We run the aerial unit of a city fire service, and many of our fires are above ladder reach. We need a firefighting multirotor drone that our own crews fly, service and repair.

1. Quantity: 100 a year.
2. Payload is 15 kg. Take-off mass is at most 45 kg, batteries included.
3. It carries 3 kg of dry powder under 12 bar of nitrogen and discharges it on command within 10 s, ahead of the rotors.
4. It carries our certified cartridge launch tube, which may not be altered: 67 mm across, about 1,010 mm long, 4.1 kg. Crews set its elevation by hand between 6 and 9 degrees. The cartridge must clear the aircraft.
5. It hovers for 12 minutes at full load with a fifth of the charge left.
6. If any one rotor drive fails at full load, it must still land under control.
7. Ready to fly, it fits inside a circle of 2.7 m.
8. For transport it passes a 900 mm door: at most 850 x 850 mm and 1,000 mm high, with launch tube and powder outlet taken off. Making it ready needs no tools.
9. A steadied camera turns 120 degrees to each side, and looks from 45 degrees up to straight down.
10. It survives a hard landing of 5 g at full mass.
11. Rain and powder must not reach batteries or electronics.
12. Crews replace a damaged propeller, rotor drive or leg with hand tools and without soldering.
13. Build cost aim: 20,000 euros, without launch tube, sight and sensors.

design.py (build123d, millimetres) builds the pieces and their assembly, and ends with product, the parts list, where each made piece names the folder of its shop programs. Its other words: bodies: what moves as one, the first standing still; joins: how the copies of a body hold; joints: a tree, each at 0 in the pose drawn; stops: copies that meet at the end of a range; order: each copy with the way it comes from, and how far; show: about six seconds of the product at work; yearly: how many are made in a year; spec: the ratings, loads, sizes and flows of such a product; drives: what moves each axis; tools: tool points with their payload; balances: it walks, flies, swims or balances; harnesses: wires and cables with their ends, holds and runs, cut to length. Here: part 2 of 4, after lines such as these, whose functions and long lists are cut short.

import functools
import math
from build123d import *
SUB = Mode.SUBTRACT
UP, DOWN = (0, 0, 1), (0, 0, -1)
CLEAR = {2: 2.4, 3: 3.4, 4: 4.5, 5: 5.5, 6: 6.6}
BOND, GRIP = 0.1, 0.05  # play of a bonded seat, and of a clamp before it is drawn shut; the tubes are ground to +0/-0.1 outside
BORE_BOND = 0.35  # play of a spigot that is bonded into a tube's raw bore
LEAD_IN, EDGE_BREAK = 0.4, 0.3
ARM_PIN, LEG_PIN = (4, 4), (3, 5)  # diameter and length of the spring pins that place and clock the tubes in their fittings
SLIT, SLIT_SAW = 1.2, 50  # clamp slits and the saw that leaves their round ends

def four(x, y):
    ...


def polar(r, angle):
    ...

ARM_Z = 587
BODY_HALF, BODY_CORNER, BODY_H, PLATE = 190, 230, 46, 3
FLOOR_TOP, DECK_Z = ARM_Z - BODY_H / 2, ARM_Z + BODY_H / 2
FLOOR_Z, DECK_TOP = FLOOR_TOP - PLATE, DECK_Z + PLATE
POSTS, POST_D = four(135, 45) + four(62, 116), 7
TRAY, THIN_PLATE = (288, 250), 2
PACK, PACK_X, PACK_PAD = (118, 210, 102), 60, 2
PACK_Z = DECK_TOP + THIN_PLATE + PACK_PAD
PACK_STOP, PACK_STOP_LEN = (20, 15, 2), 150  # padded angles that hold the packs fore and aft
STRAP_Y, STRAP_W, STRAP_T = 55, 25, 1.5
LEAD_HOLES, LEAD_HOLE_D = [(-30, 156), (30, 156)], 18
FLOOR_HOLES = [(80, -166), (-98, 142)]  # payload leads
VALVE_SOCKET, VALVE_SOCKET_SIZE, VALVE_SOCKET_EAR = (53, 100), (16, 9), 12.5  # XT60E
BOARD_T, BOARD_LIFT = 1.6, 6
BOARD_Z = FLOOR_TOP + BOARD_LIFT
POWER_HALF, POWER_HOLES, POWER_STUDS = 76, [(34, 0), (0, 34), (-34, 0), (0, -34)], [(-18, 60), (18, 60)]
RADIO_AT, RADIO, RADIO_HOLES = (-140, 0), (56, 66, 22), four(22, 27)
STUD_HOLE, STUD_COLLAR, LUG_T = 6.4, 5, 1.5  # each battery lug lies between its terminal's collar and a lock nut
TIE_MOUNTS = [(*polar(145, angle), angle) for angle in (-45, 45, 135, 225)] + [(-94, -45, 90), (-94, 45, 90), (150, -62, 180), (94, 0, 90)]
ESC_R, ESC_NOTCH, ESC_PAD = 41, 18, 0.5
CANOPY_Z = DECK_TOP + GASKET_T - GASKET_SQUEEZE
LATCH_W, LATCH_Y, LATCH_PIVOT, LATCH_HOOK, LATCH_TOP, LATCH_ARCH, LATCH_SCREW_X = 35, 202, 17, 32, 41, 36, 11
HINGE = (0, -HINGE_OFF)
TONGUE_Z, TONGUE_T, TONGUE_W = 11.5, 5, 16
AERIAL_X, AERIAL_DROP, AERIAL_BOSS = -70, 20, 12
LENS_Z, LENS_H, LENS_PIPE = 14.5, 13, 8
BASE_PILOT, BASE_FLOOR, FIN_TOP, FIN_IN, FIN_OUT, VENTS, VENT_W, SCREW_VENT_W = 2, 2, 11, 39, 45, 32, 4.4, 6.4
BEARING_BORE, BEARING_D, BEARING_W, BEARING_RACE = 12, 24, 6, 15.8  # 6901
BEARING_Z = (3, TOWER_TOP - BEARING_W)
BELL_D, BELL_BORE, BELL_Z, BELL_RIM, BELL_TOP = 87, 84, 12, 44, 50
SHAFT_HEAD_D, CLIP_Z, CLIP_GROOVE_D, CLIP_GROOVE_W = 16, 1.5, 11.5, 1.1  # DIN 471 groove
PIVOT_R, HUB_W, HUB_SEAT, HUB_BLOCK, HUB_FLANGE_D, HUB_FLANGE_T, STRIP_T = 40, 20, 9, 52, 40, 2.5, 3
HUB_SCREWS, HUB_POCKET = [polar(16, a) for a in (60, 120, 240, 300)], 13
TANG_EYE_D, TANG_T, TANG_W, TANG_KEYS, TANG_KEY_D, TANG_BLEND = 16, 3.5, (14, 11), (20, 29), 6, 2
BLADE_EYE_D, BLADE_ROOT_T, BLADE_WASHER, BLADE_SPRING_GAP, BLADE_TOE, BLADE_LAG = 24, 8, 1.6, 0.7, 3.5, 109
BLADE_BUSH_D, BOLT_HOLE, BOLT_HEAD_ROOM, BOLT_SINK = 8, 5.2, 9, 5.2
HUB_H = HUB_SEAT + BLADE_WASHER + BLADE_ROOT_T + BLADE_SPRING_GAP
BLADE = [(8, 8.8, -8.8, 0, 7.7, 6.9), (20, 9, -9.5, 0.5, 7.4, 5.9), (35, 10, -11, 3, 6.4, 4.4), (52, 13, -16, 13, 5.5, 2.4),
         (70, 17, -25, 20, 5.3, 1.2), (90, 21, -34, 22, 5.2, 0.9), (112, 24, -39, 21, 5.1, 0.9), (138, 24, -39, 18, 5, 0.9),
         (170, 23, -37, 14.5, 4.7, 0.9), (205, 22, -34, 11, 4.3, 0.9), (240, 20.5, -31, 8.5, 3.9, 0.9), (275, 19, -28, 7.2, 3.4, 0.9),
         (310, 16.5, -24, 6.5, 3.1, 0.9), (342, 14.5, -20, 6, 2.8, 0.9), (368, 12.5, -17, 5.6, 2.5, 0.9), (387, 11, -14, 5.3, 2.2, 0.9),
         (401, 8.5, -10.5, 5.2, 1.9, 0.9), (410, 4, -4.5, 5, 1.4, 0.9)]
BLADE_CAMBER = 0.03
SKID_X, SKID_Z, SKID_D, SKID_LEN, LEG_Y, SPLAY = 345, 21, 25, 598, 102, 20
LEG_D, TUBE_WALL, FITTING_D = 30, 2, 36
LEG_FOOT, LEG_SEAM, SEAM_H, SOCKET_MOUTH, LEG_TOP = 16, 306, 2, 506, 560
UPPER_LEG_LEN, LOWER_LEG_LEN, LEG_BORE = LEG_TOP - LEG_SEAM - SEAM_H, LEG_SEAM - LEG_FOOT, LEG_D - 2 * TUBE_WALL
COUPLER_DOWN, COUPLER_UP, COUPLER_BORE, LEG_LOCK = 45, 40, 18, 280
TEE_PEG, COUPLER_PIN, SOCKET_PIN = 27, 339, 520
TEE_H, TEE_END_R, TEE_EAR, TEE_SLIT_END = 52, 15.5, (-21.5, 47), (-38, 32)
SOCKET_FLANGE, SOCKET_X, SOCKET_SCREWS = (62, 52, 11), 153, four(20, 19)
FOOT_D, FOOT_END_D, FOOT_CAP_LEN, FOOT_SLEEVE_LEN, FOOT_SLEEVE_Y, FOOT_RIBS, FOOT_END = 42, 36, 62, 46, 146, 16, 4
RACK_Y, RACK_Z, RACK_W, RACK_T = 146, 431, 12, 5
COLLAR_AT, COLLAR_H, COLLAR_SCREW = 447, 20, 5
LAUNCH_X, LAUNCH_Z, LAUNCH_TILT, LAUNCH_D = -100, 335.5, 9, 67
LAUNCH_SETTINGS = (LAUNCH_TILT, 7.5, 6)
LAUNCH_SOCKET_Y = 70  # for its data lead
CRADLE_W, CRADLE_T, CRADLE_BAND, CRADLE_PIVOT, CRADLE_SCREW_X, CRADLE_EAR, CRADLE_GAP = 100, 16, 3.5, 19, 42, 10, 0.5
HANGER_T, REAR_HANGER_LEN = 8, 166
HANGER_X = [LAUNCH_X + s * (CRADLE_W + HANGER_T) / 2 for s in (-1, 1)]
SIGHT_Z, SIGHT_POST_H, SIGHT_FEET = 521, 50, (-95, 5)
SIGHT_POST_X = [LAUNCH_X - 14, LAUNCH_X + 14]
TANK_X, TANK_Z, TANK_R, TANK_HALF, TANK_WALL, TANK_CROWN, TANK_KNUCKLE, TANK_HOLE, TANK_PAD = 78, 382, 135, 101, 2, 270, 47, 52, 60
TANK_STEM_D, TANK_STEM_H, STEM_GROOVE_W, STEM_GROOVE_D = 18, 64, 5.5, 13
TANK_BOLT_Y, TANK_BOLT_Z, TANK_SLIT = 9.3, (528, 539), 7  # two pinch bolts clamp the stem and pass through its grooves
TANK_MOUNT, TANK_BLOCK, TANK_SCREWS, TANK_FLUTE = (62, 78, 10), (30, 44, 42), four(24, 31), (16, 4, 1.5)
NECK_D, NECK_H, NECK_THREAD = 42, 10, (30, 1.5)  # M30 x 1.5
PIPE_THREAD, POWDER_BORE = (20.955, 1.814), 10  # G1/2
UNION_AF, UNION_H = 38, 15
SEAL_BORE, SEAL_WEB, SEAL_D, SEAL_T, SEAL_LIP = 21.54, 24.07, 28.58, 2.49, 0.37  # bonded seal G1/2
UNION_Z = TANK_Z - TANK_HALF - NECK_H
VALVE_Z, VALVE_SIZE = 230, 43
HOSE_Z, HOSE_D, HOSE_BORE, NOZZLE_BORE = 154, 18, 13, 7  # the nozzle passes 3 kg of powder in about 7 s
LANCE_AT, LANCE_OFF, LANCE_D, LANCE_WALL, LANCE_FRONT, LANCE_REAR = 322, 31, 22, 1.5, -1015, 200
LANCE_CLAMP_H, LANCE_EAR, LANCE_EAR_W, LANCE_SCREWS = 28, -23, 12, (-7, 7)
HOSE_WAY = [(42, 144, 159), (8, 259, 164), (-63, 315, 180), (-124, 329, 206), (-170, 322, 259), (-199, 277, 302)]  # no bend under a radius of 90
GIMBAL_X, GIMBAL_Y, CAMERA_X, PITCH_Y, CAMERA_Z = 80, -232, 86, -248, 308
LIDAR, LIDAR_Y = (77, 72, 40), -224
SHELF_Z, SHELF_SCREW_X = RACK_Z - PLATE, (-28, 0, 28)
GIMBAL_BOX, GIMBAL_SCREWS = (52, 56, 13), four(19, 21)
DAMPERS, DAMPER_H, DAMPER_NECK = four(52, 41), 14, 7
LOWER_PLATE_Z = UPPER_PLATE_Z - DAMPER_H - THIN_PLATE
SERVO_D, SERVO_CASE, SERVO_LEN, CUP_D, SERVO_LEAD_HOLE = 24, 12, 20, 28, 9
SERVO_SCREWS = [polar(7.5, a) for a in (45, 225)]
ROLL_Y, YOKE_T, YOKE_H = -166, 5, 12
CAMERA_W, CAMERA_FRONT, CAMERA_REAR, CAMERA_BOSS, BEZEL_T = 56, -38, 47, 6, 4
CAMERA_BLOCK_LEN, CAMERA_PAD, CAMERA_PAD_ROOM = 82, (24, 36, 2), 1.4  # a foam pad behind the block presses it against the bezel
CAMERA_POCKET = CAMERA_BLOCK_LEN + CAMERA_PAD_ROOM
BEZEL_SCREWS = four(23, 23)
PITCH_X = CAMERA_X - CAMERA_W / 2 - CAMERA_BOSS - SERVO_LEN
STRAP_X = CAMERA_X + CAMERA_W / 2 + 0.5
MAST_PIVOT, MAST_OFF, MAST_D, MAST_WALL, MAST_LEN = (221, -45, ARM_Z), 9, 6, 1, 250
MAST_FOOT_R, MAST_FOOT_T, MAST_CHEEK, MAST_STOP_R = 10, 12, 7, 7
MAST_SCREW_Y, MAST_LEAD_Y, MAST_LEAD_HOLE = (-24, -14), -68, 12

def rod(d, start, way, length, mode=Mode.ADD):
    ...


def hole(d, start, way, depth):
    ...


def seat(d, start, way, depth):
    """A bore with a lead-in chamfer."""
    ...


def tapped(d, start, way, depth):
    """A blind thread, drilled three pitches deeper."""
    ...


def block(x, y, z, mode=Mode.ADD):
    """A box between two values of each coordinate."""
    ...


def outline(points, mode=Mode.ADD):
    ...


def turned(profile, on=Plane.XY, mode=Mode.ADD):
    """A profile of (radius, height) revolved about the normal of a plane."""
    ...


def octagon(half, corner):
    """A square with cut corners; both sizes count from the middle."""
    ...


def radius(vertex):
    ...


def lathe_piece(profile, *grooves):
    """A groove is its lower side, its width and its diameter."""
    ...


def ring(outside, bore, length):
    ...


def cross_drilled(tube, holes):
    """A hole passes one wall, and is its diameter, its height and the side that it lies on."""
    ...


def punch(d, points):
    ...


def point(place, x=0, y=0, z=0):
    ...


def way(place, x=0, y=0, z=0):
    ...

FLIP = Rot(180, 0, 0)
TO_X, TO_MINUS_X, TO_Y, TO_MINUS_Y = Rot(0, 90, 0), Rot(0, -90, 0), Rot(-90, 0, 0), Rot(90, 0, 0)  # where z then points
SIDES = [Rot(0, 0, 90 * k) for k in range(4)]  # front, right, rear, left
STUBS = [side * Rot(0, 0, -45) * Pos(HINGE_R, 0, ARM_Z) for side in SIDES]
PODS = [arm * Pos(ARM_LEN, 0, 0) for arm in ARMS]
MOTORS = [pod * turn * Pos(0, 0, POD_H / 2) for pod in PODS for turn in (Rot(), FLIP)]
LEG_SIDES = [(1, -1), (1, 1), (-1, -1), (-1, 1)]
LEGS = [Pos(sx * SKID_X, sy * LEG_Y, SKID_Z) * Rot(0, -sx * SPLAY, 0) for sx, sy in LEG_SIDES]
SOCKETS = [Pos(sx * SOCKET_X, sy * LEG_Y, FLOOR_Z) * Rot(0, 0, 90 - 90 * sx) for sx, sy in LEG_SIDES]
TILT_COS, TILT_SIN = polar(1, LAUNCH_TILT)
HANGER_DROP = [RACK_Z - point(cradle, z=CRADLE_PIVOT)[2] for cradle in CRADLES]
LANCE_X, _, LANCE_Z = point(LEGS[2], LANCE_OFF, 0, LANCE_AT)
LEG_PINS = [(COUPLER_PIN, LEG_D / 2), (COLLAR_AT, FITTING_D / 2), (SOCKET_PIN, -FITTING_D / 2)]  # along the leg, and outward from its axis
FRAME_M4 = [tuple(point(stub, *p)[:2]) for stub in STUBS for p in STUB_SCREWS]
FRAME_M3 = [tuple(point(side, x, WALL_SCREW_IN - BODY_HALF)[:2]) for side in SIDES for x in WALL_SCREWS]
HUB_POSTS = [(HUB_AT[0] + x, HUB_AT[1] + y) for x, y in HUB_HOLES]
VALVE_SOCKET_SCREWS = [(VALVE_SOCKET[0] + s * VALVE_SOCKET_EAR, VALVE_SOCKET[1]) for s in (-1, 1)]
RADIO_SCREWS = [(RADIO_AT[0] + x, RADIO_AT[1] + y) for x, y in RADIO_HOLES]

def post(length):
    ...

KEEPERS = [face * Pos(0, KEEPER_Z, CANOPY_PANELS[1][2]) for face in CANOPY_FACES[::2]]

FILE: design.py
def make_blade_hub():
    with BuildPart() as hub:
        with BuildSketch():
            SlotCenterToCenter(2 * PIVOT_R, HUB_W)
        extrude(amount=HUB_SEAT)
        block((-HUB_BLOCK / 2, HUB_BLOCK / 2), (-HUB_W / 2, HUB_W / 2), (0, HUB_H))
        with BuildSketch() as flange:
            Circle(HUB_FLANGE_D / 2)
            Rectangle(HUB_BLOCK, HUB_W)
            fillet([v for v in flange.vertices() if abs(radius(v) - HUB_FLANGE_D / 2) < 0.01], 5.5)
        extrude(amount=HUB_FLANGE_T)
        seat(SHAFT_HEAD_D, (0, 0, 0), UP, 2.5)
        hole(5, (0, 0, 0), UP, HUB_H)
        for x in (-PIVOT_R, PIVOT_R):
            hole(BOLT_HOLE, (x, 0, 0), UP, HUB_SEAT)
            hole(BOLT_HEAD_ROOM, (x, 0, 0), UP, BOLT_SINK)
        for x, y in HUB_SCREWS:
            hole(CLEAR[3], (x, y, 0), UP, HUB_FLANGE_T)
        for x in (-17, 17):  # lightening
            hole(HUB_POCKET, (x, 0, HUB_H), DOWN, HUB_H - 4)
    return hub.part


def make_hub_strip():
    with BuildPart() as strip:
        with BuildSketch():
            SlotCenterToCenter(2 * PIVOT_R, HUB_W)
            punch(BOLT_HOLE, [(x, 0) for x in (-PIVOT_R, 0, PIVOT_R)])
        extrude(amount=STRIP_T)
    return strip.part


BUSH_H = HUB_H - HUB_SEAT
BLADE_BUSH = [(BOLT_HOLE / 2, BUSH_H), (BLADE_BUSH_D / 2 - 0.3, BUSH_H), (BLADE_BUSH_D / 2 - 0.03, BUSH_H - LEAD_IN), (BLADE_BUSH_D / 2 - 0.03, 0), (BOLT_HOLE / 2, 0)]


def make_blade_bush():
    return lathe_piece(BLADE_BUSH)


def make_blade_wave_spring():
    """Its troughs are drawn 0.2 into the blade that they press."""
    waves, steps, strip, sunk = 3, 8, 0.25, 0.2
    with BuildPart() as wave:
        for k in range(steps + 1):
            rise = (BLADE_SPRING_GAP + sunk - strip) * math.sin(math.pi * k / steps) ** 2
            with BuildSketch(Plane.XZ.rotated((0, 0, 360 / waves * k / steps))):
                with Locations((8.3 / 2, rise - sunk)):
                    Rectangle((15 - 8.3) / 2, strip, align=(Align.MIN, Align.MIN))
        loft()
    with BuildPart() as spring:
        with PolarLocations(0, waves):
            add(wave.part)
    return spring.part


def blade_point(row, hand, along, side):
    """A point of a blade section; along runs from the leading edge (0) to the trailing edge (1), side is 1 above, -1 below, 0 between."""
    x, lead, trail, angle, thick, land = row
    y = lead + (trail - lead) * along
    camber = BLADE_CAMBER * min(angle / 5, 1) * (lead - trail) * 4 * along * (1 - along)
    swell = along * (1 - along) * (1.6 - along) / 0.287
    return (x, hand * y, y * math.tan(math.radians(angle)) + camber + side * (land + (thick - land) * swell) / 2)


def tang_form():
    """What the plastic of a blade closes round"""
    with BuildPart() as tang:
        with BuildSketch():
            outline([(0, -TANG_W[0] / 2), (TANG_KEYS[0], -TANG_W[0] / 2), (TANG_KEYS[-1], -TANG_W[1] / 2),
                     (TANG_KEYS[-1], TANG_W[1] / 2), (TANG_KEYS[0], TANG_W[0] / 2), (0, TANG_W[0] / 2)])
            with Locations((TANG_KEYS[-1], 0)):
                Circle(TANG_W[1] / 2)
            punch(TANG_KEY_D, [(x, 0) for x in TANG_KEYS])
        extrude(amount=TANG_T / 2, both=True)
        Cylinder(TANG_EYE_D / 2, BLADE_ROOT_T)
        fillet(tang.edges(Select.NEW).filter_by(GeomType.CIRCLE), TANG_BLEND)
    return tang.part


def make_blade_tang():
    with BuildPart() as tang:
        add(tang_form())
        seat(BLADE_BUSH_D, (0, 0, BLADE_ROOT_T / 2), DOWN, BLADE_ROOT_T)
    return tang.part


def blade(hand):
    steps = [k / 6 for k in range(7)]
    sections = []
    for row in BLADE:
        upper, lower = ([blade_point(row, hand, t, side) for t in steps] for side in (1, -1))
        sections.append(Face(Wire([Edge.make_spline(upper, parameters=steps), Edge.make_line(upper[-1], lower[-1]),
                                   Edge.make_spline(lower[::-1], parameters=steps), Edge.make_line(lower[0], upper[0])])))
    with BuildPart() as piece:
        loft(sections)
        with BuildSketch():
            Circle(BLADE_EYE_D / 2)
        extrude(amount=BLADE_ROOT_T / 2, both=True, taper=2)
        add(tang_form(), mode=SUB)
        split(bisect_by=Plane.YZ.offset(0.5 - BLADE_EYE_D / 2))  # the gate is trimmed at this flat
    return piece.part


def make_blade_ccw():
    return blade(1)


def make_blade_cw():
    return blade(-1)


# ---------------------------------------------------------------- landing gear

SOCKET_LEG = SOCKETS[0].inverse() * LEGS[0]


def make_leg_socket():
    leg = SOCKET_LEG
    mouth, along = point(leg, z=SOCKET_MOUTH), way(leg, z=1)
    with BuildPart() as socket:
        with BuildSketch():
            RectangleRounded(*SOCKET_FLANGE[:2], 5)
        extrude(amount=-SOCKET_FLANGE[2])
        rod(FITTING_D, mouth, along, 80)
        split(bisect_by=Plane.XY, keep=Keep.BOTTOM)
        fillet(socket.edges().filter_by(GeomType.ELLIPSE).filter_by_position(Axis.Z, -12, -10), 6.5)
        seat(LEG_D + BOND, mouth, along, LEG_TOP - SOCKET_MOUTH)
        hole(LEG_PIN[0], point(leg, z=SOCKET_PIN), way(leg, -1), FITTING_D)
        for x, y in SOCKET_SCREWS:
            hole(4, (x, y, 0), DOWN, SOCKET_FLANGE[2] + 1)
    return socket.part


UPPER_LEG_HOLES = [(LEG_PIN[0], along - LEG_SEAM - SEAM_H, (math.copysign(1, out), 0, 0)) for along, out in LEG_PINS]
PEG_HOLE, KNOB_HOLE = (CLEAR[4], TEE_PEG - LEG_FOOT, (1, 0, 0)), (CLEAR[4], LEG_LOCK - LEG_FOOT, (-1, 0, 0))
SKID_HOLES = [(LEG_PIN[0], SKID_LEN / 2 + y, (0, 1, 0)) for y in (-LEG_Y, LEG_Y)]


def make_upper_leg():
    return cross_drilled(ring(LEG_D, LEG_BORE, UPPER_LEG_LEN), UPPER_LEG_HOLES)


def make_front_leg():
    return cross_drilled(ring(LEG_D, LEG_BORE, LOWER_LEG_LEN), [PEG_HOLE])


def make_rear_leg():
    return cross_drilled(make_front_leg(), [KNOB_HOLE])


SPIGOT_R, PLUG_R = (LEG_BORE - BORE_BOND) / 2, LEG_BORE / 2 - 0.06
LEG_COUPLER = [(COUPLER_BORE / 2, COUPLER_UP), (SPIGOT_R - 0.6, COUPLER_UP), (SPIGOT_R, COUPLER_UP - 1), (SPIGOT_R, SEAM_H), (LEG_D / 2, SEAM_H), (LEG_D / 2, 0),
               (PLUG_R, 0), (PLUG_R, 1 - COUPLER_DOWN), (PLUG_R - 0.6, -COUPLER_DOWN), (COUPLER_BORE / 2, -COUPLER_DOWN)]


def make_leg_coupler():
    """Bonded into the upper leg; the lower leg plugs onto it."""
    with BuildPart() as coupler:
        turned(LEG_COUPLER)
        hole(4, (0, 0, LEG_LOCK - LEG_SEAM), (-1, 0, 0), LEG_D)
        hole(LEG_PIN[0], (0, 0, COUPLER_PIN - LEG_SEAM), (1, 0, 0), LEG_D)
    return coupler.part


def make_leg_saddle():
    with BuildPart() as saddle:
        block((-LEG_D / 2 - 4, -10), (-8, 8), (-10, 10))
        fillet(saddle.edges().filter_by(Axis.X), 3)
        Cylinder((LEG_D + BOND) / 2, 20, mode=SUB)
        hole(CLEAR[4], (0, 0, 0), (-1, 0, 0), LEG_D)
    return saddle.part


def make_skid_tee():
    r = FITTING_D / 2
    with BuildPart() as tee:
        with BuildSketch(Plane.XZ):
            with BuildLine():
                Polyline((TEE_END_R, 0), (r + 0.5, 24), (r + 0.5, TEE_H), (-r - 0.5, TEE_H), (-r - 0.5, 24), (-TEE_END_R, 0))
                ThreePointArc((-TEE_END_R, 0), (0, -TEE_END_R), (TEE_END_R, 0))
            make_face()
        extrude(amount=FITTING_D, both=True)
        Cylinder(r, 4 * TEE_H, mode=Mode.INTERSECT)
        with BuildSketch(Plane.YZ) as ear:
            tip, under = TEE_EAR[0] - 4, 2 * TEE_EAR[1] - TEE_H
            outline([(0, TEE_H), (tip, TEE_H), (tip, under), (0.75 - r, under), (0.75 - r, 30), (0, 30)])
            fillet(ear.vertices().sort_by_distance((-r, under))[0], 7.5)
        extrude(amount=5, both=True)
        seat(LEG_D + GRIP, (0, 0, TEE_H), DOWN, TEE_H - LEG_FOOT)
        hole(SKID_D + BOND, (0, -FITTING_D, 0), (0, 1, 0), 2 * FITTING_D)
        with BuildSketch(Plane.YZ):
            with Locations((TEE_SLIT_END[0], TEE_SLIT_END[1] + SLIT_SAW / 2)):
                SlotCenterToCenter(SLIT_SAW, SLIT_SAW, rotation=90)
        extrude(amount=SLIT / 2, both=True, mode=SUB)
        hole(CLEAR[3], (0, *TEE_EAR), (1, 0, 0), 5)
        hole(3, (0, *TEE_EAR), (-1, 0, 0), 5)
        hole(4, (-r, 0, TEE_PEG), (1, 0, 0), FITTING_D)
        hole(LEG_PIN[0], (0, 0, 0), DOWN, TEE_END_R)
    return tee.part


def make_skid():
    return cross_drilled(ring(SKID_D, SKID_D - 2 * TUBE_WALL, SKID_LEN), SKID_HOLES)


def foot(length, end):
    """A ribbed rubber barrel that is stretched onto the skid."""
    with BuildPart() as piece:
        with BuildSketch(Plane.XZ):
            with BuildLine():
                Polyline((FOOT_END_D / 2, length / 2), (0, length / 2), (0, -length / 2), (FOOT_END_D / 2, -length / 2))
                ThreePointArc((FOOT_END_D / 2, -length / 2), (FOOT_D / 2, 0), (FOOT_END_D / 2, length / 2))
            make_face()
        revolve()
        with PolarLocations(FOOT_D / 2, FOOT_RIBS, 180 / FOOT_RIBS):
            Box(4, 2.4, length, mode=SUB)
        hole(SKID_D - 1, (0, 0, -length / 2), UP, length - end)
        hole(3, (0, 0, 0), UP, length)  # vent
    return piece.part


def make_foot_cap():
    return foot(FOOT_CAP_LEN, FOOT_END)


def make_foot_sleeve():
    return foot(FOOT_SLEEVE_LEN, 0)


# ---------------------------------------------------------------- rack, launch tube and sight

def make_rack_collar():
    reach = RACK_Y - RACK_W / 2 - LEG_Y
    with BuildPart() as collar:
        with BuildSketch() as plan:
            Circle(FITTING_D / 2)
            Rectangle(12, reach, align=(Align.CENTER, Align.MIN))
            fillet([v for v in plan.vertices() if 1 < v.Y < reach - 1], 5.5)
        extrude(amount=COLLAR_H / 2, both=True)
        seat(LEG_D + BOND, (0, 0, COLLAR_H / 2), DOWN, COLLAR_H)
        for z in (-COLLAR_SCREW, COLLAR_SCREW):
            tapped(3, (0, reach, z), (0, -1, 0), 9)
        hole(LEG_PIN[0], (-FITTING_D / 2, 0, 0), (1, 0, 0), FITTING_D)  # the pin goes in outside, the adhesive inside
    return collar.part


def make_front_rack_bar():
    collar = Pos(0, 0, -RACK_Z) * LEGS[0] * Pos(0, 0, COLLAR_AT)
    end = [(point(collar, 6, 0, -13)[0], 0), *(tuple(point(collar, x, 0, COLLAR_H / 2)[::2]) for x in (6, -5)), (160, RACK_T)]
    with BuildPart() as bar:
        with BuildSketch(Plane.XZ):
            outline(end + [(-x, z) for x, z in end[::-1]])
        extrude(amount=RACK_W / 2, both=True)
        chamfer(bar.edges().filter_by(Axis.Y, reverse=True), EDGE_BREAK)
        for along in (-COLLAR_SCREW, COLLAR_SCREW):
            x, _, z = point(collar, z=along)
            for s in (1, -1):
                hole(CLEAR[3], (s * x, -RACK_W / 2, z), (0, 1, 0), RACK_W)
                hole(6, (s * x, -RACK_W / 2, z), (0, 1, 0), 3)
        for d, places in ((CLEAR[4], HANGER_X), (CLEAR[3], SIGHT_POST_X), (3, [GIMBAL_X + x for x in SHELF_SCREW_X])):
            for x in places:
                hole(d, (x, 0, 0), UP, 3 * RACK_T)
    return bar.part


def make_rear_rack_bar():
    with BuildPart() as bar:
        add(make_front_rack_bar())
        mirror(about=Plane.XZ, mode=Mode.REPLACE)
    return bar.part


def hanger(length, holes):
    with BuildPart() as piece:
        with BuildSketch(Plane.YZ):
            Rectangle(RACK_W, length - RACK_W / 2, align=(Align.CENTER, Align.MAX))
            with Locations((0, RACK_W / 2 - length)):
                Circle(RACK_W / 2)
            punch(CLEAR[4], holes)
        extrude(amount=HANGER_T / 2, both=True)
        tapped(4, (0, 0, 0), DOWN, 9)
    return piece.part


def make_front_hanger():
    return hanger(round(HANGER_DROP[0]) + 8, [(0, -HANGER_DROP[0])])


def make_rear_hanger():
    """Its holes lie on an arc about the front cradle's pivot."""
    arc = [polar(2 * RACK_Y / TILT_COS, tilt) for tilt in LAUNCH_SETTINGS]
    return hanger(REAR_HANGER_LEN, [(y - 2 * RACK_Y, -HANGER_DROP[0] - drop) for y, drop in arc])


def cradle(ear_height, half_width):
    with BuildPart() as piece:
        with BuildSketch(Plane.XZ) as band:
            Circle(LAUNCH_D / 2 + CRADLE_BAND)
            Rectangle(2 * half_width, 2 * ear_height)
            fillet([v for v in band.vertices() if abs(v.X) < half_width - 1], 4.5)
            Circle(LAUNCH_D / 2, mode=SUB)
            with Locations((0, CRADLE_GAP)):
                Rectangle(CRADLE_W, CRADLE_W, align=(Align.CENTER, Align.MIN), mode=Mode.INTERSECT)
        extrude(amount=CRADLE_T / 2, both=True)
    return piece.part


def make_cradle_saddle():
    with BuildPart() as saddle:
        add(cradle(CRADLE_PIVOT + 6, CRADLE_W / 2))
        for s in (1, -1):
            tapped(4, (s * CRADLE_SCREW_X, 0, CRADLE_GAP), UP, 11)
            tapped(4, (s * CRADLE_W / 2, 0, CRADLE_PIVOT), (-s, 0, 0), 10)
    return saddle.part


def make_cradle_cap():
    with BuildPart() as cap:
        add(cradle(CRADLE_EAR, CRADLE_W / 2 - 2))
        for s in (1, -1):
            hole(CLEAR[4], (s * CRADLE_SCREW_X, 0, 0), UP, 2 * CRADLE_EAR)
    return cap.part


def make_launch_tube():
    """A sealed, certified unit: only its outline is drawn."""
    r = LAUNCH_D / 2
    with BuildPart() as tube:
        turned([(0, -478), (r + 1.5, -478), (r + 1.5, -462), (r, -460), (r, -40), (r + 1, -39), (r + 1, 40), (r, 41), (r, 428), (r + 4, 430), (r + 4, 438),
                (r + 2, 439), (r + 2, 446), (r + 6, 448), (r + 6, 484), (r, 496), (0, 496)], Plane.ZX)
        block((-30, 30), (450, 482), (-r - 5, 0))
        rod(16, (-r - 10, 466, 0), (1, 0, 0), 2 * r + 20)
        for s in (1, -1):  # windows in the end cap
            block((s * (r + 2), s * (r + 7)), (477, 482), (-12, 12), SUB)
        rod(12, (0, LAUNCH_SOCKET_Y, 0), UP, r + 6)
    return tube.part


def make_launch_tube_cap():
    with BuildPart() as cap:
        turned([(0, -507), (23, -507), (24, -509), (27.5, -509), (29, -507), (29, -478), (0, -478)], Plane.ZX)
    return cap.part


def make_sight_post():
    return post(SIGHT_POST_H)


def make_sight_rail():
    with BuildPart() as rail:
        with BuildSketch():
            RectangleRounded(42, 2 * RACK_Y + 16, 5)
            punch(CLEAR[3], four(SIGHT_POST_X[1] - LAUNCH_X, RACK_Y))
            punch(CLEAR[4], [(0, y) for y in SIGHT_FEET])
        extrude(amount=PLATE)
    return rail.part


SIGHT_RAIL_Z = RACK_Z + RACK_T + SIGHT_POST_H
SIGHT_FOOT = SIGHT_RAIL_Z + PLATE - SIGHT_Z


def make_sight():
    """A sight of 25.4 x 330 in its two rings, with the night camera behind it."""
    with BuildPart() as sight:
        turned([(0, -212), (23, -212), (24, -218), (26.5, -218), (26.5, -160), (12.7, -120), (12.7, 30), (17, 36), (17, 55), (21, 62), (21, 112), (0, 112)], Plane.ZX)
        block((-21, 21), (112, 200), (-24, 18))
        block((-11, -1), (192, 200), (18, 25))  # its socket
        rod(20, (0, -45, 0), (1, 0, 0), 34)
        rod(20, (0, -45, 0), UP, 28)
        for y in SIGHT_FEET:
            rod(33, (0, y - 8, 0), (0, 1, 0), 16)
            block((-10, 10), (y - 8, y + 8), (SIGHT_FOOT, 0))
            hole(4, (0, y, SIGHT_FOOT), UP, 9)
    return sight.part


def make_window(d):
    with BuildPart() as glass:
        with BuildSketch(Plane.XZ):
            with BuildLine():
                Polyline((0, 1 + d / 20), (0, 0), (d / 2, 0), (d / 2, 1))
                TangentArc((0, 1 + d / 20), (d / 2, 1), tangent=(1, 0))
            make_face()
        revolve()
    return glass.part


# ---------------------------------------------------------------- powder tank, valve and lance

def tank_line(inset):
    """The dished head from its centre hole to its rim: start, middle and end of the crown, middle and end of the knuckle, rim."""
    crown, knuckle, centre_r = TANK_CROWN - inset, TANK_KNUCKLE - inset, TANK_R - TANK_KNUCKLE
    first, turn = math.asin(TANK_HOLE / 2 / crown), math.asin(centre_r / (TANK_CROWN - TANK_KNUCKLE))
    centre_z = TANK_HALF - TANK_CROWN + (TANK_CROWN - TANK_KNUCKLE) * math.cos(turn)
    return ([(crown * math.sin(a), TANK_HALF - TANK_CROWN + crown * math.cos(a)) for a in (first, turn / 2, turn)]
            + [(centre_r + knuckle * math.sin(a), centre_z + knuckle * math.cos(a)) for a in (math.pi / 4, math.pi / 2)] + [(TANK_R - inset, 0)])


def make_tank_half():
    outer, inner = tank_line(0), tank_line(TANK_WALL)
    with BuildPart() as half:
        with BuildSketch(Plane.XZ):
            with BuildLine():
                for line in (outer, inner):
                    ThreePointArc(*line[:3])
                    ThreePointArc(*line[2:5])
                    Line(*line[4:])
                Line(outer[0], inner[0])
                Line(outer[-1], inner[-1])
            make_face()
        revolve()
    return half.part


BOSS_R, BOSS_SEAT = TANK_HOLE / 2 - 0.1, -1.2
TANK_BOSS = [(TANK_PAD / 2 - EDGE_BREAK, 1), (TANK_PAD / 2, 1 - EDGE_BREAK), (TANK_PAD / 2, BOSS_SEAT),
             (BOSS_R, BOSS_SEAT), (BOSS_R, -4)]  # the welded pad spreads the load into the crown
STEM_R = (TANK_STEM_D - GRIP) / 2
TANK_STEM = [(0, TANK_STEM_H), (STEM_R - 1, TANK_STEM_H), (STEM_R, TANK_STEM_H - 1), (STEM_R, 5), *TANK_BOSS, (0, -4)]
TANK_NECK = [(NECK_THREAD[0] / 2, NECK_H - 1.6), (17.7, NECK_H - 1.6), (17.7, NECK_H), (NECK_D / 2 - 0.5, NECK_H), (NECK_D / 2, NECK_H - 0.5),
             (NECK_D / 2, 2), *TANK_BOSS, (NECK_THREAD[0] / 2, -4)]
STEM_GROOVES = [(z - TANK_Z - TANK_HALF - STEM_GROOVE_W / 2, STEM_GROOVE_W, STEM_GROOVE_D) for z in TANK_BOLT_Z]
UNION_SHOULDER = VALVE_Z + VALVE_SIZE / 2 + SEAL_T - UNION_Z
UNION_END = UNION_SHOULDER - 12.5
UNION_R = UNION_AF / math.sqrt(3)
UNION = [(POWDER_BORE / 2 + 1, 13), (14, 13), (15, 12), (15, 0), (19, 0), (UNION_R, -1.6), (UNION_R, 1.6 - UNION_H), (19, -UNION_H), (15, -UNION_H),
         (15, UNION_SHOULDER), (PIPE_THREAD[0] / 2, UNION_SHOULDER), (PIPE_THREAD[0] / 2, UNION_END + 1), (9.2, UNION_END), (POWDER_BORE / 2 + 1, UNION_END)]
UNION_RELIEFS = [(0, 3, 27.7), (UNION_SHOULDER - 3, 3, 18.3)]  # DIN 76


def make_tank_stem():
    """Its grooves run all round, so the tank is turned until the valve stands square."""
    return lathe_piece(TANK_STEM, *STEM_GROOVES)


def make_tank_neck():
    return lathe_piece(TANK_NECK)


def make_union():
    with BuildPart() as union:
        add(lathe_piece(UNION, *UNION_RELIEFS))
        with BuildSketch():
            RegularPolygon(UNION_AF / 2 - 0.05, 6, major_radius=False)
        extrude(amount=3 * UNION_H, both=True, mode=Mode.INTERSECT)
    return union.part


def make_neck_seal():
    with BuildPart() as seal:
        Torus(16, 1)
    return seal.part

def make_union_seal_lip():
    """Its thin membrane snaps over the thread and centres the seal in the relief."""
    r, web, relief = SEAL_BORE / 2, SEAL_WEB / 2 - 0.01, UNION_RELIEFS[1][2] / 2 + 0.05
    lower = [(relief, SEAL_T / 2 - 0.15), (r, SEAL_T / 2 - 0.15), (r, 0.3 * SEAL_T), (r + 0.3, -SEAL_LIP), (r + 0.6, -SEAL_LIP), (web, 0)]
    return lathe_piece(lower + [(x, SEAL_T - z) for x, z in lower[::-1]])


def make_tank_mount():
    with BuildPart() as mount:
        for size in (TANK_MOUNT, TANK_BLOCK):
            with BuildSketch():
                RectangleRounded(*size[:2], 4)
            extrude(amount=-size[2])
        block((-TANK_SLIT / 2, TANK_SLIT / 2), (0, TANK_MOUNT[1]), (0, -TANK_BLOCK[2]), SUB)
        seat(TANK_STEM_D, (0, 0, -TANK_BLOCK[2]), UP, TANK_Z + TANK_HALF + TANK_STEM_H - FLOOR_Z + TANK_BLOCK[2])
        hole(TANK_STEM_D - 4, (0, 0, 0), DOWN, TANK_BLOCK[2])
        for z in TANK_BOLT_Z:
            hole(CLEAR[5], (-TANK_BLOCK[0] / 2, TANK_BOLT_Y, z - FLOOR_Z), (1, 0, 0), TANK_BLOCK[0])
            with BuildSketch(Plane.XZ.offset(TANK_BLOCK[1] / 2)):
                with Locations((0, z - FLOOR_Z)):
                    SlotOverall(*TANK_FLUTE[:2])
            extrude(amount=-TANK_FLUTE[2], mode=SUB)
        for x, y in TANK_SCREWS:
            hole(4, (x, y, 0), DOWN, TANK_MOUNT[2])
    return mount.part


VALVE_OUTLET = -35  # shoulder of the lower port


def make_valve_body():
    half = VALVE_SIZE / 2
    with BuildPart() as valve:
        Box(VALVE_SIZE, VALVE_SIZE - 6, VALVE_SIZE)
        chamfer(valve.edges().filter_by(Axis.Y), 2)
        rod(22, (0, 0, 0), (-1, 0, 0), 30)
        with BuildSketch(Plane.XZ):  # actuator
            outline([(-71, 18), (-29, 18), (-29, -18), (-36, -21), (-36, -47), (-69, -47), (-69, -20), (-71, -20)])
        extrude(amount=16, both=True)
        rod(17, (-36, 0, -35), (1, 0, 0), 15)
        for z in (-14, 14):  # gauge and charging ports, capped
            rod(9, (14, 0, z), (0, -1, 0), half + 2)
        with BuildSketch(Plane.XY.offset(VALVE_OUTLET)):
            RegularPolygon(12, 6, major_radius=False)
        extrude(amount=14)
        rod(PIPE_THREAD[0], (0, 0, VALVE_OUTLET), DOWN, 9)
        hole(PIPE_THREAD[0], (0, 0, half), DOWN, 11)
        hole(POWDER_BORE, (0, 0, half), DOWN, 2 * VALVE_SIZE)
        hole(17.06, (10.05, 0, 0), (-1, 0, 0), 36.1)
    return valve.part


def make_valve_plug():
    with BuildPart() as plug:
        rod(17, (10, 0, 0), (-1, 0, 0), 36)
        hole(POWDER_BORE, (0, -10, 0), (0, 1, 0), 20)
    return plug.part


ELBOW_DROP, ELBOW_BEND, ELBOW_REACH, BARB = VALVE_Z + VALVE_OUTLET - HOSE_Z, 18, 50, 20


def make_elbow():
    with BuildPart() as elbow:
        turned([(0, 0), (13, 0), (13, -10), (17, -10), (17, -20), (0, -20)])  # hand wheel, its grip below the actuator's shaft
        with Locations((0, 0, -15)), PolarLocations(19.5, 8, 22.5):
            Cylinder(4, 12, mode=SUB)
        with BuildLine() as path:
            FilletPolyline((0, 0, -9), (0, 0, -ELBOW_DROP), (0, ELBOW_REACH, -ELBOW_DROP), radius=ELBOW_BEND)
        for d, mode in ((HOSE_BORE, Mode.ADD), (POWDER_BORE, SUB)):
            with BuildSketch(Plane.XY.offset(-9)):
                Circle(d / 2)
            sweep(path=path.wire(), mode=mode)
        hole(PIPE_THREAD[0], (0, 0, 0), DOWN, 9)
    return elbow.part


def make_hose():
    first, last = Vector(TANK_X, ELBOW_REACH + 1, HOSE_Z), Vector(LANCE_X, LANCE_REAR + 9 + BARB, LANCE_Z)
    over = Vector(0, BARB + 1, 0)
    with BuildPart() as hose:
        with BuildLine() as path:
            Line(first - over, first)
            Spline(first, *HOSE_WAY, last, tangents=((0, 1, 0), (0, -1, 0)))
            Line(last, last - over)
        with BuildSketch(Plane(first - over, z_dir=(0, 1, 0))):
            Circle(HOSE_D / 2)
            Circle(HOSE_BORE / 2, mode=SUB)
        sweep(path=path.wire())
    return hose.part


def make_ferrule():
    """As crimped."""
    return ring(HOSE_D + 0.6, HOSE_D - 0.8, BARB - 2)


LANCE_SEAT_R = (LANCE_D - BORE_BOND) / 2 - LANCE_WALL
NOZZLE = [(NOZZLE_BORE / 2, 20), (8, 20), (10, 18), (10, 6), (LANCE_D / 2, 5), (LANCE_D / 2, 0), (LANCE_SEAT_R, 0), (LANCE_SEAT_R, -14.5), (LANCE_SEAT_R - 0.5, -15),
          (8, -15), (NOZZLE_BORE / 2, -6)]
LANCE_TAIL = [(POWDER_BORE / 2, 8 + BARB), (HOSE_BORE / 2 - 0.6, 8 + BARB), (HOSE_BORE / 2, 6 + BARB), (HOSE_BORE / 2, 8), (LANCE_D / 2 - 1, 8), (LANCE_D / 2, 7),
              (LANCE_D / 2, 0), (LANCE_SEAT_R, 0), (LANCE_SEAT_R, -19.5), (LANCE_SEAT_R - 0.5, -20), (POWDER_BORE / 2, -20)]
TAIL_GROOVES = [(z, 2, HOSE_BORE - 0.8) for z in (13, 17, 21)]  # the crimp presses the hose into them


def make_lance():
    return ring(LANCE_D, LANCE_D - 2 * LANCE_WALL, LANCE_REAR - LANCE_FRONT)


def make_nozzle():
    return lathe_piece(NOZZLE)


def make_lance_tail():
    return lathe_piece(LANCE_TAIL, *TAIL_GROOVES)


LANCE_BOSS = 17  # height of the thumb screw's boss over the lance's axis


def make_lance_clamp():
    half = LANCE_CLAMP_H / 2
    with BuildPart() as clamp:
        with BuildSketch() as plan:
            Circle(FITTING_D / 2)
            Rectangle(LANCE_OFF, 16, align=(Align.MIN, Align.CENTER))
            Rectangle(4.5 - LANCE_EAR, LANCE_EAR_W, align=(Align.MAX, Align.CENTER))
            fillet([v for v in plan.vertices() if abs(radius(v) - FITTING_D / 2) < 0.01], 4.5)
        extrude(amount=half, both=True)
        with BuildSketch(Plane.XZ):
            with Locations((LANCE_OFF, 0)):
                Circle(half)
                Rectangle(10, LANCE_BOSS, align=(Align.CENTER, Align.MIN))
            outline([(LANCE_OFF, 0), (LANCE_OFF + half, 0), (LANCE_OFF + half, 7), (LANCE_OFF + 5, LANCE_BOSS)])
        extrude(amount=8, both=True)
        seat(LEG_D + GRIP, (0, 0, half), DOWN, LANCE_CLAMP_H)
        seat(LANCE_D + BOND, (LANCE_OFF, -8, 0), (0, 1, 0), 16)
        block((2 * LANCE_EAR, 0), (-SLIT / 2, SLIT / 2), (-half, half), SUB)
        hole(4, (LANCE_OFF, 0, 0), UP, LANCE_BOSS)
        for z in LANCE_SCREWS:
            hole(CLEAR[3], (LANCE_EAR, 0, z), (0, -1, 0), LANCE_EAR_W / 2 + 1)
            hole(3, (LANCE_EAR, 0, z), (0, 1, 0), LANCE_EAR_W / 2 + 1)
    return clamp.part


# ---------------------------------------------------------------- lidar and gimbal

def make_shelf():
    front, rear = LIDAR_Y - LIDAR[1] / 2 - GIMBAL_Y, RACK_W / 2 - RACK_Y - GIMBAL_Y
    with BuildPart() as shelf:
        with BuildSketch():
            with Locations((0, (front + rear) / 2)):
                RectangleRounded(LIDAR[0] - 7, rear - front, 4)
            punch(CLEAR[3], GIMBAL_SCREWS + [(x, -RACK_Y - GIMBAL_Y) for x in SHELF_SCREW_X])
            with Locations((-14, 52)):  # for the gimbal's lead
                SlotOverall(28, 12, rotation=90, mode=SUB)
        extrude(amount=PLATE)
    return shelf.part


LIDAR_WINDOWS = ((-18, 25), (17, 11))  # x and diameter


def make_lidar():
    with BuildPart() as lidar:
        with BuildSketch(Plane.XZ):
            RectangleRounded(LIDAR[0], LIDAR[2], 4, align=(Align.CENTER, Align.MIN))
        extrude(amount=LIDAR[1] / 2, both=True)
        for x, d in LIDAR_WINDOWS:
            seat(d + 1, (x, -LIDAR[1] / 2, LIDAR[2] / 2), (0, 1, 0), 3)
        for x, y in GIMBAL_SCREWS:
            hole(3, (x, y + GIMBAL_Y - LIDAR_Y, 0), UP, 9)
        for s in (1, -1):  # sunk case screws
            for z in (10, LIDAR[2] - 10):
                hole(3, (s * LIDAR[0] / 2, LIDAR[1] / 2 - 5, z), (-s, 0, 0), 1)
    return lidar.part


def make_gimbal_controller():
    with BuildPart() as box:
        with BuildSketch():
            RectangleRounded(*GIMBAL_BOX[:2], 5)
        extrude(amount=GIMBAL_BOX[2])
        chamfer(box.edges().group_by(Axis.Z)[0], 3)
        block((-10, 10), (-GIMBAL_BOX[1], 2 - GIMBAL_BOX[1] / 2), (0, 9), SUB)  # card slot and video port
        for x, y in GIMBAL_SCREWS:
            hole(CLEAR[3], (x, y, 0), UP, GIMBAL_BOX[2])
    return box.part


def damper_plate(middle, holes):
    x, y = DAMPERS[0]
    with BuildPart() as plate:
        with BuildSketch() as plan:
            Rectangle(middle, 2 * y)
            with Locations((0, y), (0, -y)):
                SlotCenterToCenter(2 * x, 14)
            fillet([v for v in plan.vertices() if abs(abs(v.X) - middle / 2) < 0.01], 8)
            punch(DAMPER_NECK, DAMPERS)
            for d, points in holes.items():
                punch(d, points)
        extrude(amount=THIN_PLATE)
    return plate.part


def make_upper_damper_plate():
    return damper_plate(48, {CLEAR[3]: GIMBAL_SCREWS, 20: [(0, 0)]})


def make_lower_damper_plate():
    return damper_plate(28, {CLEAR[2]: [(x, -y) for x, y in SERVO_SCREWS], SERVO_LEAD_HOLE: [(0, 0)]})


def make_damper():
    neck, top = DAMPER_NECK / 2, DAMPER_H / 2
    half = [(6.5, top - 4), (5, top - 1), (5, top), (neck, top), (neck, top + THIN_PLATE), (4.5, top + THIN_PLATE), (4, top + 3.5), (2, top + 3.5)]
    return lathe_piece(half + [(r, -z) for r, z in half[::-1]])


def make_servo_case():
    with BuildPart() as case:
        turned([(0, 0), (SERVO_D / 2, 0), (SERVO_D / 2, SERVO_CASE - 0.1), (4.03, SERVO_CASE - 0.1), (4.03, 4), (0, 4)])
        for x, y in SERVO_SCREWS:
            hole(2, (x, y, 0), UP, 5)
    return case.part


def make_servo_output():
    with BuildPart() as output:
        turned([(0, 4.1), (4, 4.1), (4, SERVO_CASE), (SERVO_D / 2, SERVO_CASE), (SERVO_D / 2, SERVO_LEN), (0, SERVO_LEN)])
        for x, y in SERVO_SCREWS:
            hole(2, (x, y, SERVO_LEN), DOWN, 5)
    return output.part


# The three gimbal motors; z runs from the case to the output. The gimbal's pieces are built about the crossing of yaw and roll.
GIMBAL = Pos(GIMBAL_X, GIMBAL_Y, CAMERA_Z)
SERVOS = [Pos(0, 0, LOWER_PLATE_Z - CAMERA_Z) * FLIP, Pos(0, ROLL_Y - GIMBAL_Y, 0) * TO_MINUS_Y, Pos(PITCH_X - GIMBAL_X, PITCH_Y - GIMBAL_Y, 0) * TO_X]
SERVO_GRIP = 2  # under the head of each motor screw
YOKE_Y = ROLL_Y - SERVO_LEN - GIMBAL_Y
STRAP_SCREWS = [(STRAP_X - GIMBAL_X, YOKE_Y - YOKE_T / 2, z) for z in (-3, 3)]


def servo_screw_holes(servo, z, out):
    for x, y in SERVO_SCREWS:
        hole(CLEAR[2], point(servo, x, y, z), way(servo, z=out), SERVO_GRIP)
        hole(4.4, point(servo, x, y, z + out * SERVO_GRIP), way(servo, z=out), 8)


def make_yaw_arm():
    yaw, roll, _ = SERVOS
    with BuildPart() as arm:
        with BuildSketch(Plane.YZ) as crank:
            outline([(8, 68), (27, 68), (53, 33), (53, 8), (64, 8), (64, 37), (33, 79), (8, 79)])
            fillet([v for v in crank.vertices() if v.X > 9 and v.Y > 9], 10)
        extrude(amount=7.5, both=True)
        turned([(0, SERVO_LEN + 4), (CUP_D / 2 - 1, SERVO_LEN + 4), (CUP_D / 2, SERVO_LEN + 3), (CUP_D / 2, 8), (0, 8)], Plane(yaw))
        turned([(0, -7), (CUP_D / 2 - 1, -7), (CUP_D / 2, -6), (CUP_D / 2, 13), (0, 13)], Plane(roll))
        hole(SERVO_D + 0.8, point(yaw, z=SERVO_LEN), UP, SERVO_LEN)
        hole(SERVO_D + 0.8, point(roll), way(roll, z=1), SERVO_LEN)
        with BuildSketch(Plane.YZ):  # groove for the lead
            outline([(8, 70.5), (28, 70.5), (57, 32), (57, 8), (62.5, 8), (62.5, 16), (70, 16), (70, 85), (16, 85), (16, 76), (8, 76)])
        extrude(amount=4, both=True, mode=SUB)
        servo_screw_holes(yaw, SERVO_LEN, 1)
        servo_screw_holes(roll, 0, -1)
    return arm.part


def make_roll_yoke():
    _, roll, pitch = SERVOS
    left, right = point(pitch, z=SERVO_LEN - 1)[0], STRAP_X - GIMBAL_X
    front = PITCH_Y - GIMBAL_Y
    with BuildPart() as yoke:
        with BuildSketch() as plan:
            outline([(right, YOKE_Y), (left - YOKE_T, YOKE_Y), (left - YOKE_T, front), (left, front), (left, YOKE_Y - YOKE_T), (right, YOKE_Y - YOKE_T)])
            fillet([v for v in plan.vertices() if v.X < 0 and v.Y > 0], 6)
        extrude(amount=YOKE_H / 2, both=True)
        rod(SERVO_D, point(roll, z=SERVO_LEN), way(roll, z=1), YOKE_T)
        turned([(0, -4), (CUP_D / 2 - 1, -4), (CUP_D / 2, -3), (CUP_D / 2, SERVO_LEN - 1), (0, SERVO_LEN - 1)], Plane(pitch))
        hole(SERVO_D + 0.8, point(pitch), way(pitch, z=1), SERVO_LEN)
        hole(SERVO_LEAD_HOLE, point(pitch, z=SERVO_CASE / 2), (0, 1, 0), CUP_D)  # for the lead
        servo_screw_holes(roll, SERVO_LEN, 1)
        servo_screw_holes(pitch, 0, -1)
        for at in STRAP_SCREWS:
            hole(1.7, at, (-1, 0, 0), 8)
    return yoke.part


def make_yoke_strap():
    x, y = STRAP_X - GIMBAL_X, PITCH_Y - GIMBAL_Y
    with BuildPart() as strap:
        block((x, x + 3), (y, YOKE_Y), (-YOKE_H / 2, YOKE_H / 2))
        turned([(0, 0), (11, 0), (11, 4), (8, 8), (0, 8)], Plane((x, y, 0), z_dir=(1, 0, 0)))
        seat(6.3, (x, y, 0), (1, 0, 0), 8)
        for at in STRAP_SCREWS:
            hole(CLEAR[2], at, (1, 0, 0), 3)
    return strap.part


def make_camera_shell():
    half = CAMERA_W / 2
    pitch = Pos(PITCH_X - CAMERA_X, 0, 0) * TO_X
    with BuildPart() as shell:
        with BuildSketch(Plane.XZ.offset(-CAMERA_REAR)):
            outline(octagon(half, 36))
        extrude(amount=CAMERA_REAR - CAMERA_FRONT)
        chamfer(shell.edges().group_by(Axis.Y)[-1], 2.5)
        for s in (1, -1):  # ribbed top and bottom
            with Locations((0, 4, s * half)), GridLocations(6, 0, 6, 1):
                Box(2.5, 60, 1.6, mode=SUB)
        rod(SERVO_D, (-half, 0, 0), (-1, 0, 0), CAMERA_BOSS)
        rod(6, (half, 0, 0), (1, 0, 0), 7.5)
        with BuildSketch(Plane.XZ.offset(-CAMERA_FRONT)):
            outline(octagon(half - 2.5, 29.7))
        extrude(amount=-CAMERA_POCKET, mode=SUB)
        servo_screw_holes(pitch, SERVO_LEN, 1)
        for x, y in SERVO_SCREWS:  # the driver's way to the motor screws
            hole(4.4, point(pitch, x, y, 2 * SERVO_LEN), (1, 0, 0), CAMERA_W)
        hole(SERVO_LEAD_HOLE, (0, 0, 0), (-1, 0, 0), CAMERA_W)
        for x, z in BEZEL_SCREWS:
            hole(1.7, (x, CAMERA_FRONT, z), (0, 1, 0), 8)
    return shell.part


def make_camera_bezel():
    with BuildPart() as bezel:
        with BuildSketch():
            outline(octagon(CAMERA_W / 2, 36))
        extrude(amount=BEZEL_T)
        turned([(0, 0), (25.5, 0), (25.5, 6), (24.5, 7), (0, 7)])
        turned([(0, 0), (20.3, 0), (20.3, 3), (22.5, 7), (0, 7)], mode=SUB)
        for x, y in BEZEL_SCREWS:
            hole(CLEAR[2], (x, y, 0), UP, BEZEL_T)
    return bezel.part


def make_camera_pad():
    with BuildPart() as pad:
        with BuildSketch():
            RectangleRounded(*CAMERA_PAD[:2], 3)
        extrude(amount=CAMERA_PAD[2])
    return pad.part


def make_camera_block():
    with BuildPart() as camera:
        with BuildSketch(Plane.XZ.offset(-CAMERA_FRONT)):
            outline(octagon(23, 29.55))
        extrude(amount=-CAMERA_BLOCK_LEN)
        block((-CAMERA_W, -14), (-12, CAMERA_REAR), (-10, 10), SUB)  # bay of its socket
        rod(40, (0, CAMERA_FRONT, 0), (0, -1, 0), 2)
    return camera.part


# ---------------------------------------------------------------- mast and aerials

def make_mast_bracket():
    wall, near = BODY_HALF - MAST_PIVOT[0], MAST_FOOT_T / 2 + 1
    far, stop = MAST_SCREW_Y[1] - MAST_PIVOT[1] + 5, -MAST_OFF - MAST_FOOT_T / 2
    with BuildPart() as bracket:
        with BuildSketch(Plane.XZ.offset(-near)) as cheek:
            Circle(MAST_FOOT_R)
            outline([(0, -MAST_FOOT_R), (0, MAST_FOOT_R), (stop, MAST_FOOT_R), (stop, 19), (wall, 19), (wall, -MAST_FOOT_R)])
            fillet(cheek.vertices().sort_by_distance((stop, MAST_FOOT_R))[0], 6.5)
        extrude(amount=-MAST_CHEEK)
        block((wall, stop), (-2, near), (MAST_FOOT_R, 19))  # the raised mast leans on this lug
        block((wall, wall + 6), (near, far), (-MAST_FOOT_R, MAST_FOOT_R))
        hole(5, (0, near, 0), (0, 1, 0), MAST_CHEEK)
        hole(2, (0, near, -MAST_STOP_R), (0, 1, 0), MAST_CHEEK)
        for y in MAST_SCREW_Y:
            hole(3, (wall, y - MAST_PIVOT[1], 0), (1, 0, 0), 6)
    return bracket.part


def make_mast_foot():
    with BuildPart() as piece:
        with BuildSketch(Plane.XZ):
            Circle(MAST_FOOT_R)
            with Locations((-MAST_OFF, 6)):
                RectangleRounded(MAST_FOOT_T, 28, 2)
            Circle(2.6, mode=SUB)
        extrude(amount=MAST_FOOT_T / 2, both=True)
        with BuildSketch(Plane.XZ.offset(-MAST_FOOT_T / 2)):  # a pin in this groove stops the lowered mast
            SlotArc(Edge.make_circle(MAST_STOP_R, start_angle=-100, end_angle=89), 2.3)
        extrude(amount=2.5, mode=SUB)
        hole(MAST_D + BOND, (-MAST_OFF, 0, -4), UP, MAST_LEN)
        hole(MAST_D - 2 * MAST_WALL, (-MAST_OFF, 0, 0), DOWN, MAST_FOOT_R)
    return piece.part


def make_mast():
    return ring(MAST_D, MAST_D - 2 * MAST_WALL, MAST_LEN)


def make_antenna():
    bore = (MAST_D + BOND) / 2
    return lathe_piece([(0, 0), (bore, 0), (bore, -11), (6, -11), (6, -2), (11, 6), (22, 6), (23.5, 7.5), (23.5, 20), (21, 23), (0, 24)])


def make_aerial_base():
    return lathe_piece([(0, 10), (3, 10), (3, 0), (5, 0), (5, 0.5 - AERIAL_DROP), (4.5, -AERIAL_DROP), (0, -AERIAL_DROP)])


def make_aerial_whip():
    return lathe_piece([(0, 0), (5, 0), (5, -103), (2.5, -131), (2.2, -183), (0, -184)])


# ---------------------------------------------------------------- standard parts

def screw(d, length, head, socket):
    with BuildPart() as piece:
        turned([(0, -length), (0.38 * d, -length), (d / 2, 0.12 * d - length), (d / 2, 0), *head, (0, head[-1][1])])
        with BuildSketch(Plane.XY.offset(head[-1][1])):
            RegularPolygon(socket / 2, 6, major_radius=False)
        extrude(amount=-0.55 * head[-1][1], mode=SUB)
    return piece.part


@functools.cache
def make_cap_screw(d, length):
    """ISO 4762"""
    r, socket = {2: (1.9, 1.5), 3: (2.75, 2.5), 4: (3.5, 3), 5: (4.25, 4)}[d]
    return screw(d, length, [(r, 0), (r, 0.9 * d), (0.9 * r, d)], socket)


@functools.cache
def make_button_screw(d, length):
    """ISO 7380"""
    return screw(d, length, [(0.95 * d, 0), (0.95 * d, 0.1 * d), (0.78 * d, 0.35 * d), (0.42 * d, 0.55 * d)], {3: 2, 4: 2.5, 5: 3}[d])


@functools.cache
def make_tapping_screw(d, length):
    return screw(d, length, [(0.95 * d, 0), (0.95 * d, 0.48 * d), (0.63 * d, 0.83 * d)], 0.6 * d)


@functools.cache
def make_thumb_screw(d, length):
    return lathe_piece([(0, -length), (d / 2, -length), (d / 2, 0), (d, 0), (d, 4), (7, 4), (8.5, 12), (7.5, 13), (0, 13)])


def nut(d, flats, hexagon, height):
    with BuildPart() as piece:
        with BuildSketch():
            RegularPolygon(flats / 2, 6, major_radius=False)
        extrude(amount=hexagon)
        rod(0.94 * flats, (0, 0, 0), UP, height)
        hole(d, (0, 0, 0), UP, height)
    return piece.part


@functools.cache
def make_lock_nut(d):
    """ISO 10511"""
    return nut(d, *{3: (5.5, 2.4, 4), 5: (8, 4.7, 6.2), 6: (10, 5.2, 7)}[d])


def make_dowel():
    return lathe_piece([(0, 0), (0.8, 0), (1, 0.2), (1, 9.8), (0.8, 10), (0, 10)])


def make_spring_pin(d, length):
    """ISO 8752, as driven in."""
    with BuildPart() as pin:
        with BuildSketch():
            Circle(d / 2)
            Circle(0.3 * d, mode=SUB)
            Rectangle(d, 0.2, align=(Align.MIN, Align.CENTER), mode=SUB)
        extrude(amount=-length)
    return pin.part


def make_washer(outside, bore, thickness):
    return ring(outside, bore, thickness)


def make_bearing_outer():
    return ring(BEARING_D, BEARING_RACE + 0.1, BEARING_W)


def make_bearing_inner():
    return ring(BEARING_RACE, BEARING_BORE, BEARING_W)


# ---------------------------------------------------------------- where each copy stands

def spread(places, points, z=0, turn=Rot()):
    return [place * Pos(x, y, z) * turn for place in places for x, y in points]


def lifted(places, z, turn=Rot()):
    return spread(places, [(0, 0)], z, turn)


HERE = [Pos()]
ROTORS = [motor * Rot(0, 0, 90) for motor in MOTORS]
HUBS = lifted(ROTORS, BELL_TOP)
PIVOTS = [hub * Pos(s * (-1) ** k * PIVOT_R, 0, 0) for k, hub in enumerate(HUBS) for s in (1, -1)]
ESCS = lifted(MOTORS, -BASE_PILOT - ESC_PAD, Rot(0, 180, 0))
BEARINGS = [motor * Pos(0, 0, z) for motor in MOTORS for z in BEARING_Z]
BUSHES = [stub * Pos(*HINGE) * turn * Pos(0, 0, TONGUE_Z + TONGUE_T) for stub in STUBS for turn in (Rot(), FLIP)]
LENSES = [[pod * turn * Pos(0, 0, LENS_Z) for turn in (Rot(), FLIP)] for pod in PODS]
LATCHES = [side * Pos(0, -LATCH_Y, DECK_TOP) for side in SIDES[::2]]
INWARD = [leg * Rot(0, 0, 90 - 90 * sx) for leg, (sx, _) in zip(LEGS, LEG_SIDES)]
COLLARS = [leg * Pos(0, 0, COLLAR_AT) * Rot(0, 0, 90 - 90 * sy) for leg, (_, sy) in zip(LEGS, LEG_SIDES)]
LANCE_CLAMPS = lifted(LEGS[2:], LANCE_AT)
SKID_ENDS = [Pos(sx * SKID_X, 0, SKID_Z) * Rot(-90 * sy, 0, 0) for sx, sy in LEG_SIDES]
SIGHT_POSTS = [(x, y) for x in SIGHT_POST_X for y in (-RACK_Y, RACK_Y)]
HANGER_PIVOTS = [Pos(0, y, RACK_Z - drop) for y, drop in zip((-RACK_Y, RACK_Y), HANGER_DROP)]
TANK, VALVE = Pos(TANK_X, 0, TANK_Z), Pos(TANK_X, 0, VALVE_Z)
SHELF = Pos(GIMBAL_X, GIMBAL_Y, 0)
CAMERA = Pos(CAMERA_X, PITCH_Y, CAMERA_Z)
BEZEL = CAMERA * Pos(0, CAMERA_FRONT, 0) * TO_MINUS_Y
GIMBAL_MOTORS = [GIMBAL * servo for servo in SERVOS]
MAST = Pos(*MAST_PIVOT)
AERIALS = [Pos(*point(stub, AERIAL_X, 0, -BODY_H / 2)) for stub in STUBS[1:3]]
SHUT_KEEPERS = [Pos(0, 0, CANOPY_Z) * keeper for keeper in KEEPERS]
LIDAR_PANES = [Pos(GIMBAL_X + x, LIDAR_Y - LIDAR[1] / 2 + 3, RACK_Z + LIDAR[2] / 2) * TO_MINUS_Y for x, _ in LIDAR_WINDOWS]

AT = {
    "Floor": lifted(HERE, FLOOR_Z),
    "Deck": lifted(HERE, DECK_Z),
    "Wall": spread([SIDES[0], *SIDES[2:]], [(0, -BODY_HALF)], ARM_Z),
    "Mast wall": spread(SIDES[1:2], [(0, -BODY_HALF)], ARM_Z),
    "Deck post": spread(HERE, POSTS, FLOOR_TOP),
    "Stub screw": spread(HERE, FRAME_M4, FLOOR_Z, FLIP) + spread(HERE, FRAME_M4, DECK_TOP),
    "Wall screw": spread(HERE, FRAME_M3, FLOOR_Z, FLIP) + spread(HERE, FRAME_M3, DECK_TOP),
    "Post screw": spread(HERE, POSTS, FLOOR_Z, FLIP),
    "Tray screw": spread(HERE, POSTS[:4], DECK_TOP + THIN_PLATE) + spread(HERE, POSTS[4:], DECK_TOP + THIN_PLATE + PACK_STOP[2]),
    "Battery stop": spread(SIDES[::2], [(0, PACK[1] / 2 + PACK_PAD)], DECK_TOP + THIN_PLATE),
    "Stop pad": spread(SIDES[::2], [(0, PACK[1] / 2)], DECK_TOP + THIN_PLATE + PACK_STOP[1] / 2 + 1, TO_Y),
    "Battery tray": lifted(HERE, DECK_TOP),
    "Battery mat": spread(HERE, [(-PACK_X, 0), (PACK_X, 0)], PACK_Z - PACK_PAD),
    "Battery": spread(HERE, [(-PACK_X, 0), (PACK_X, 0)], PACK_Z),
    "Battery plug": spread(HERE, [(-PACK_X, 0), (PACK_X, 0)], PACK_Z),
    "Battery strap": spread(HERE, [(0, -STRAP_Y), (0, STRAP_Y)], DECK_TOP),
    "Grommet": spread(HERE, FLOOR_HOLES, FLOOR_Z) + spread(HERE, LEAD_HOLES, DECK_Z),
    "Mast grommet": [Pos(BODY_HALF, MAST_LEAD_Y, ARM_Z) * TO_MINUS_X],
    "Valve socket": spread(HERE, [VALVE_SOCKET], FLOOR_Z),
    "Valve socket screw": spread(HERE, VALVE_SOCKET_SCREWS, FLOOR_Z, FLIP),
    "Valve socket nut": spread(HERE, VALVE_SOCKET_SCREWS, FLOOR_TOP + 3),
    "Radio": spread(HERE, [RADIO_AT], FLOOR_TOP),
    "Radio screw": spread(HERE, RADIO_SCREWS, FLOOR_Z, FLIP),
    "Board spacer": spread(HERE, POWER_HOLES + HUB_POSTS, FLOOR_TOP),
    "Spacer screw": spread(HERE, POWER_HOLES + HUB_POSTS, FLOOR_Z, FLIP),
    "Power board": lifted(HERE, BOARD_Z),
    "Power stud": spread(HERE, POWER_STUDS, BOARD_Z + BOARD_T),
    "Power nut": spread(HERE, POWER_STUDS, BOARD_Z + BOARD_T + STUD_COLLAR + LUG_T),
    "Tie mount": [Pos(x, y, FLOOR_TOP) * Rot(0, 0, angle) for x, y, angle in TIE_MOUNTS],
    "Board damper": spread(HERE, POWER_HOLES, BOARD_Z + BOARD_T),
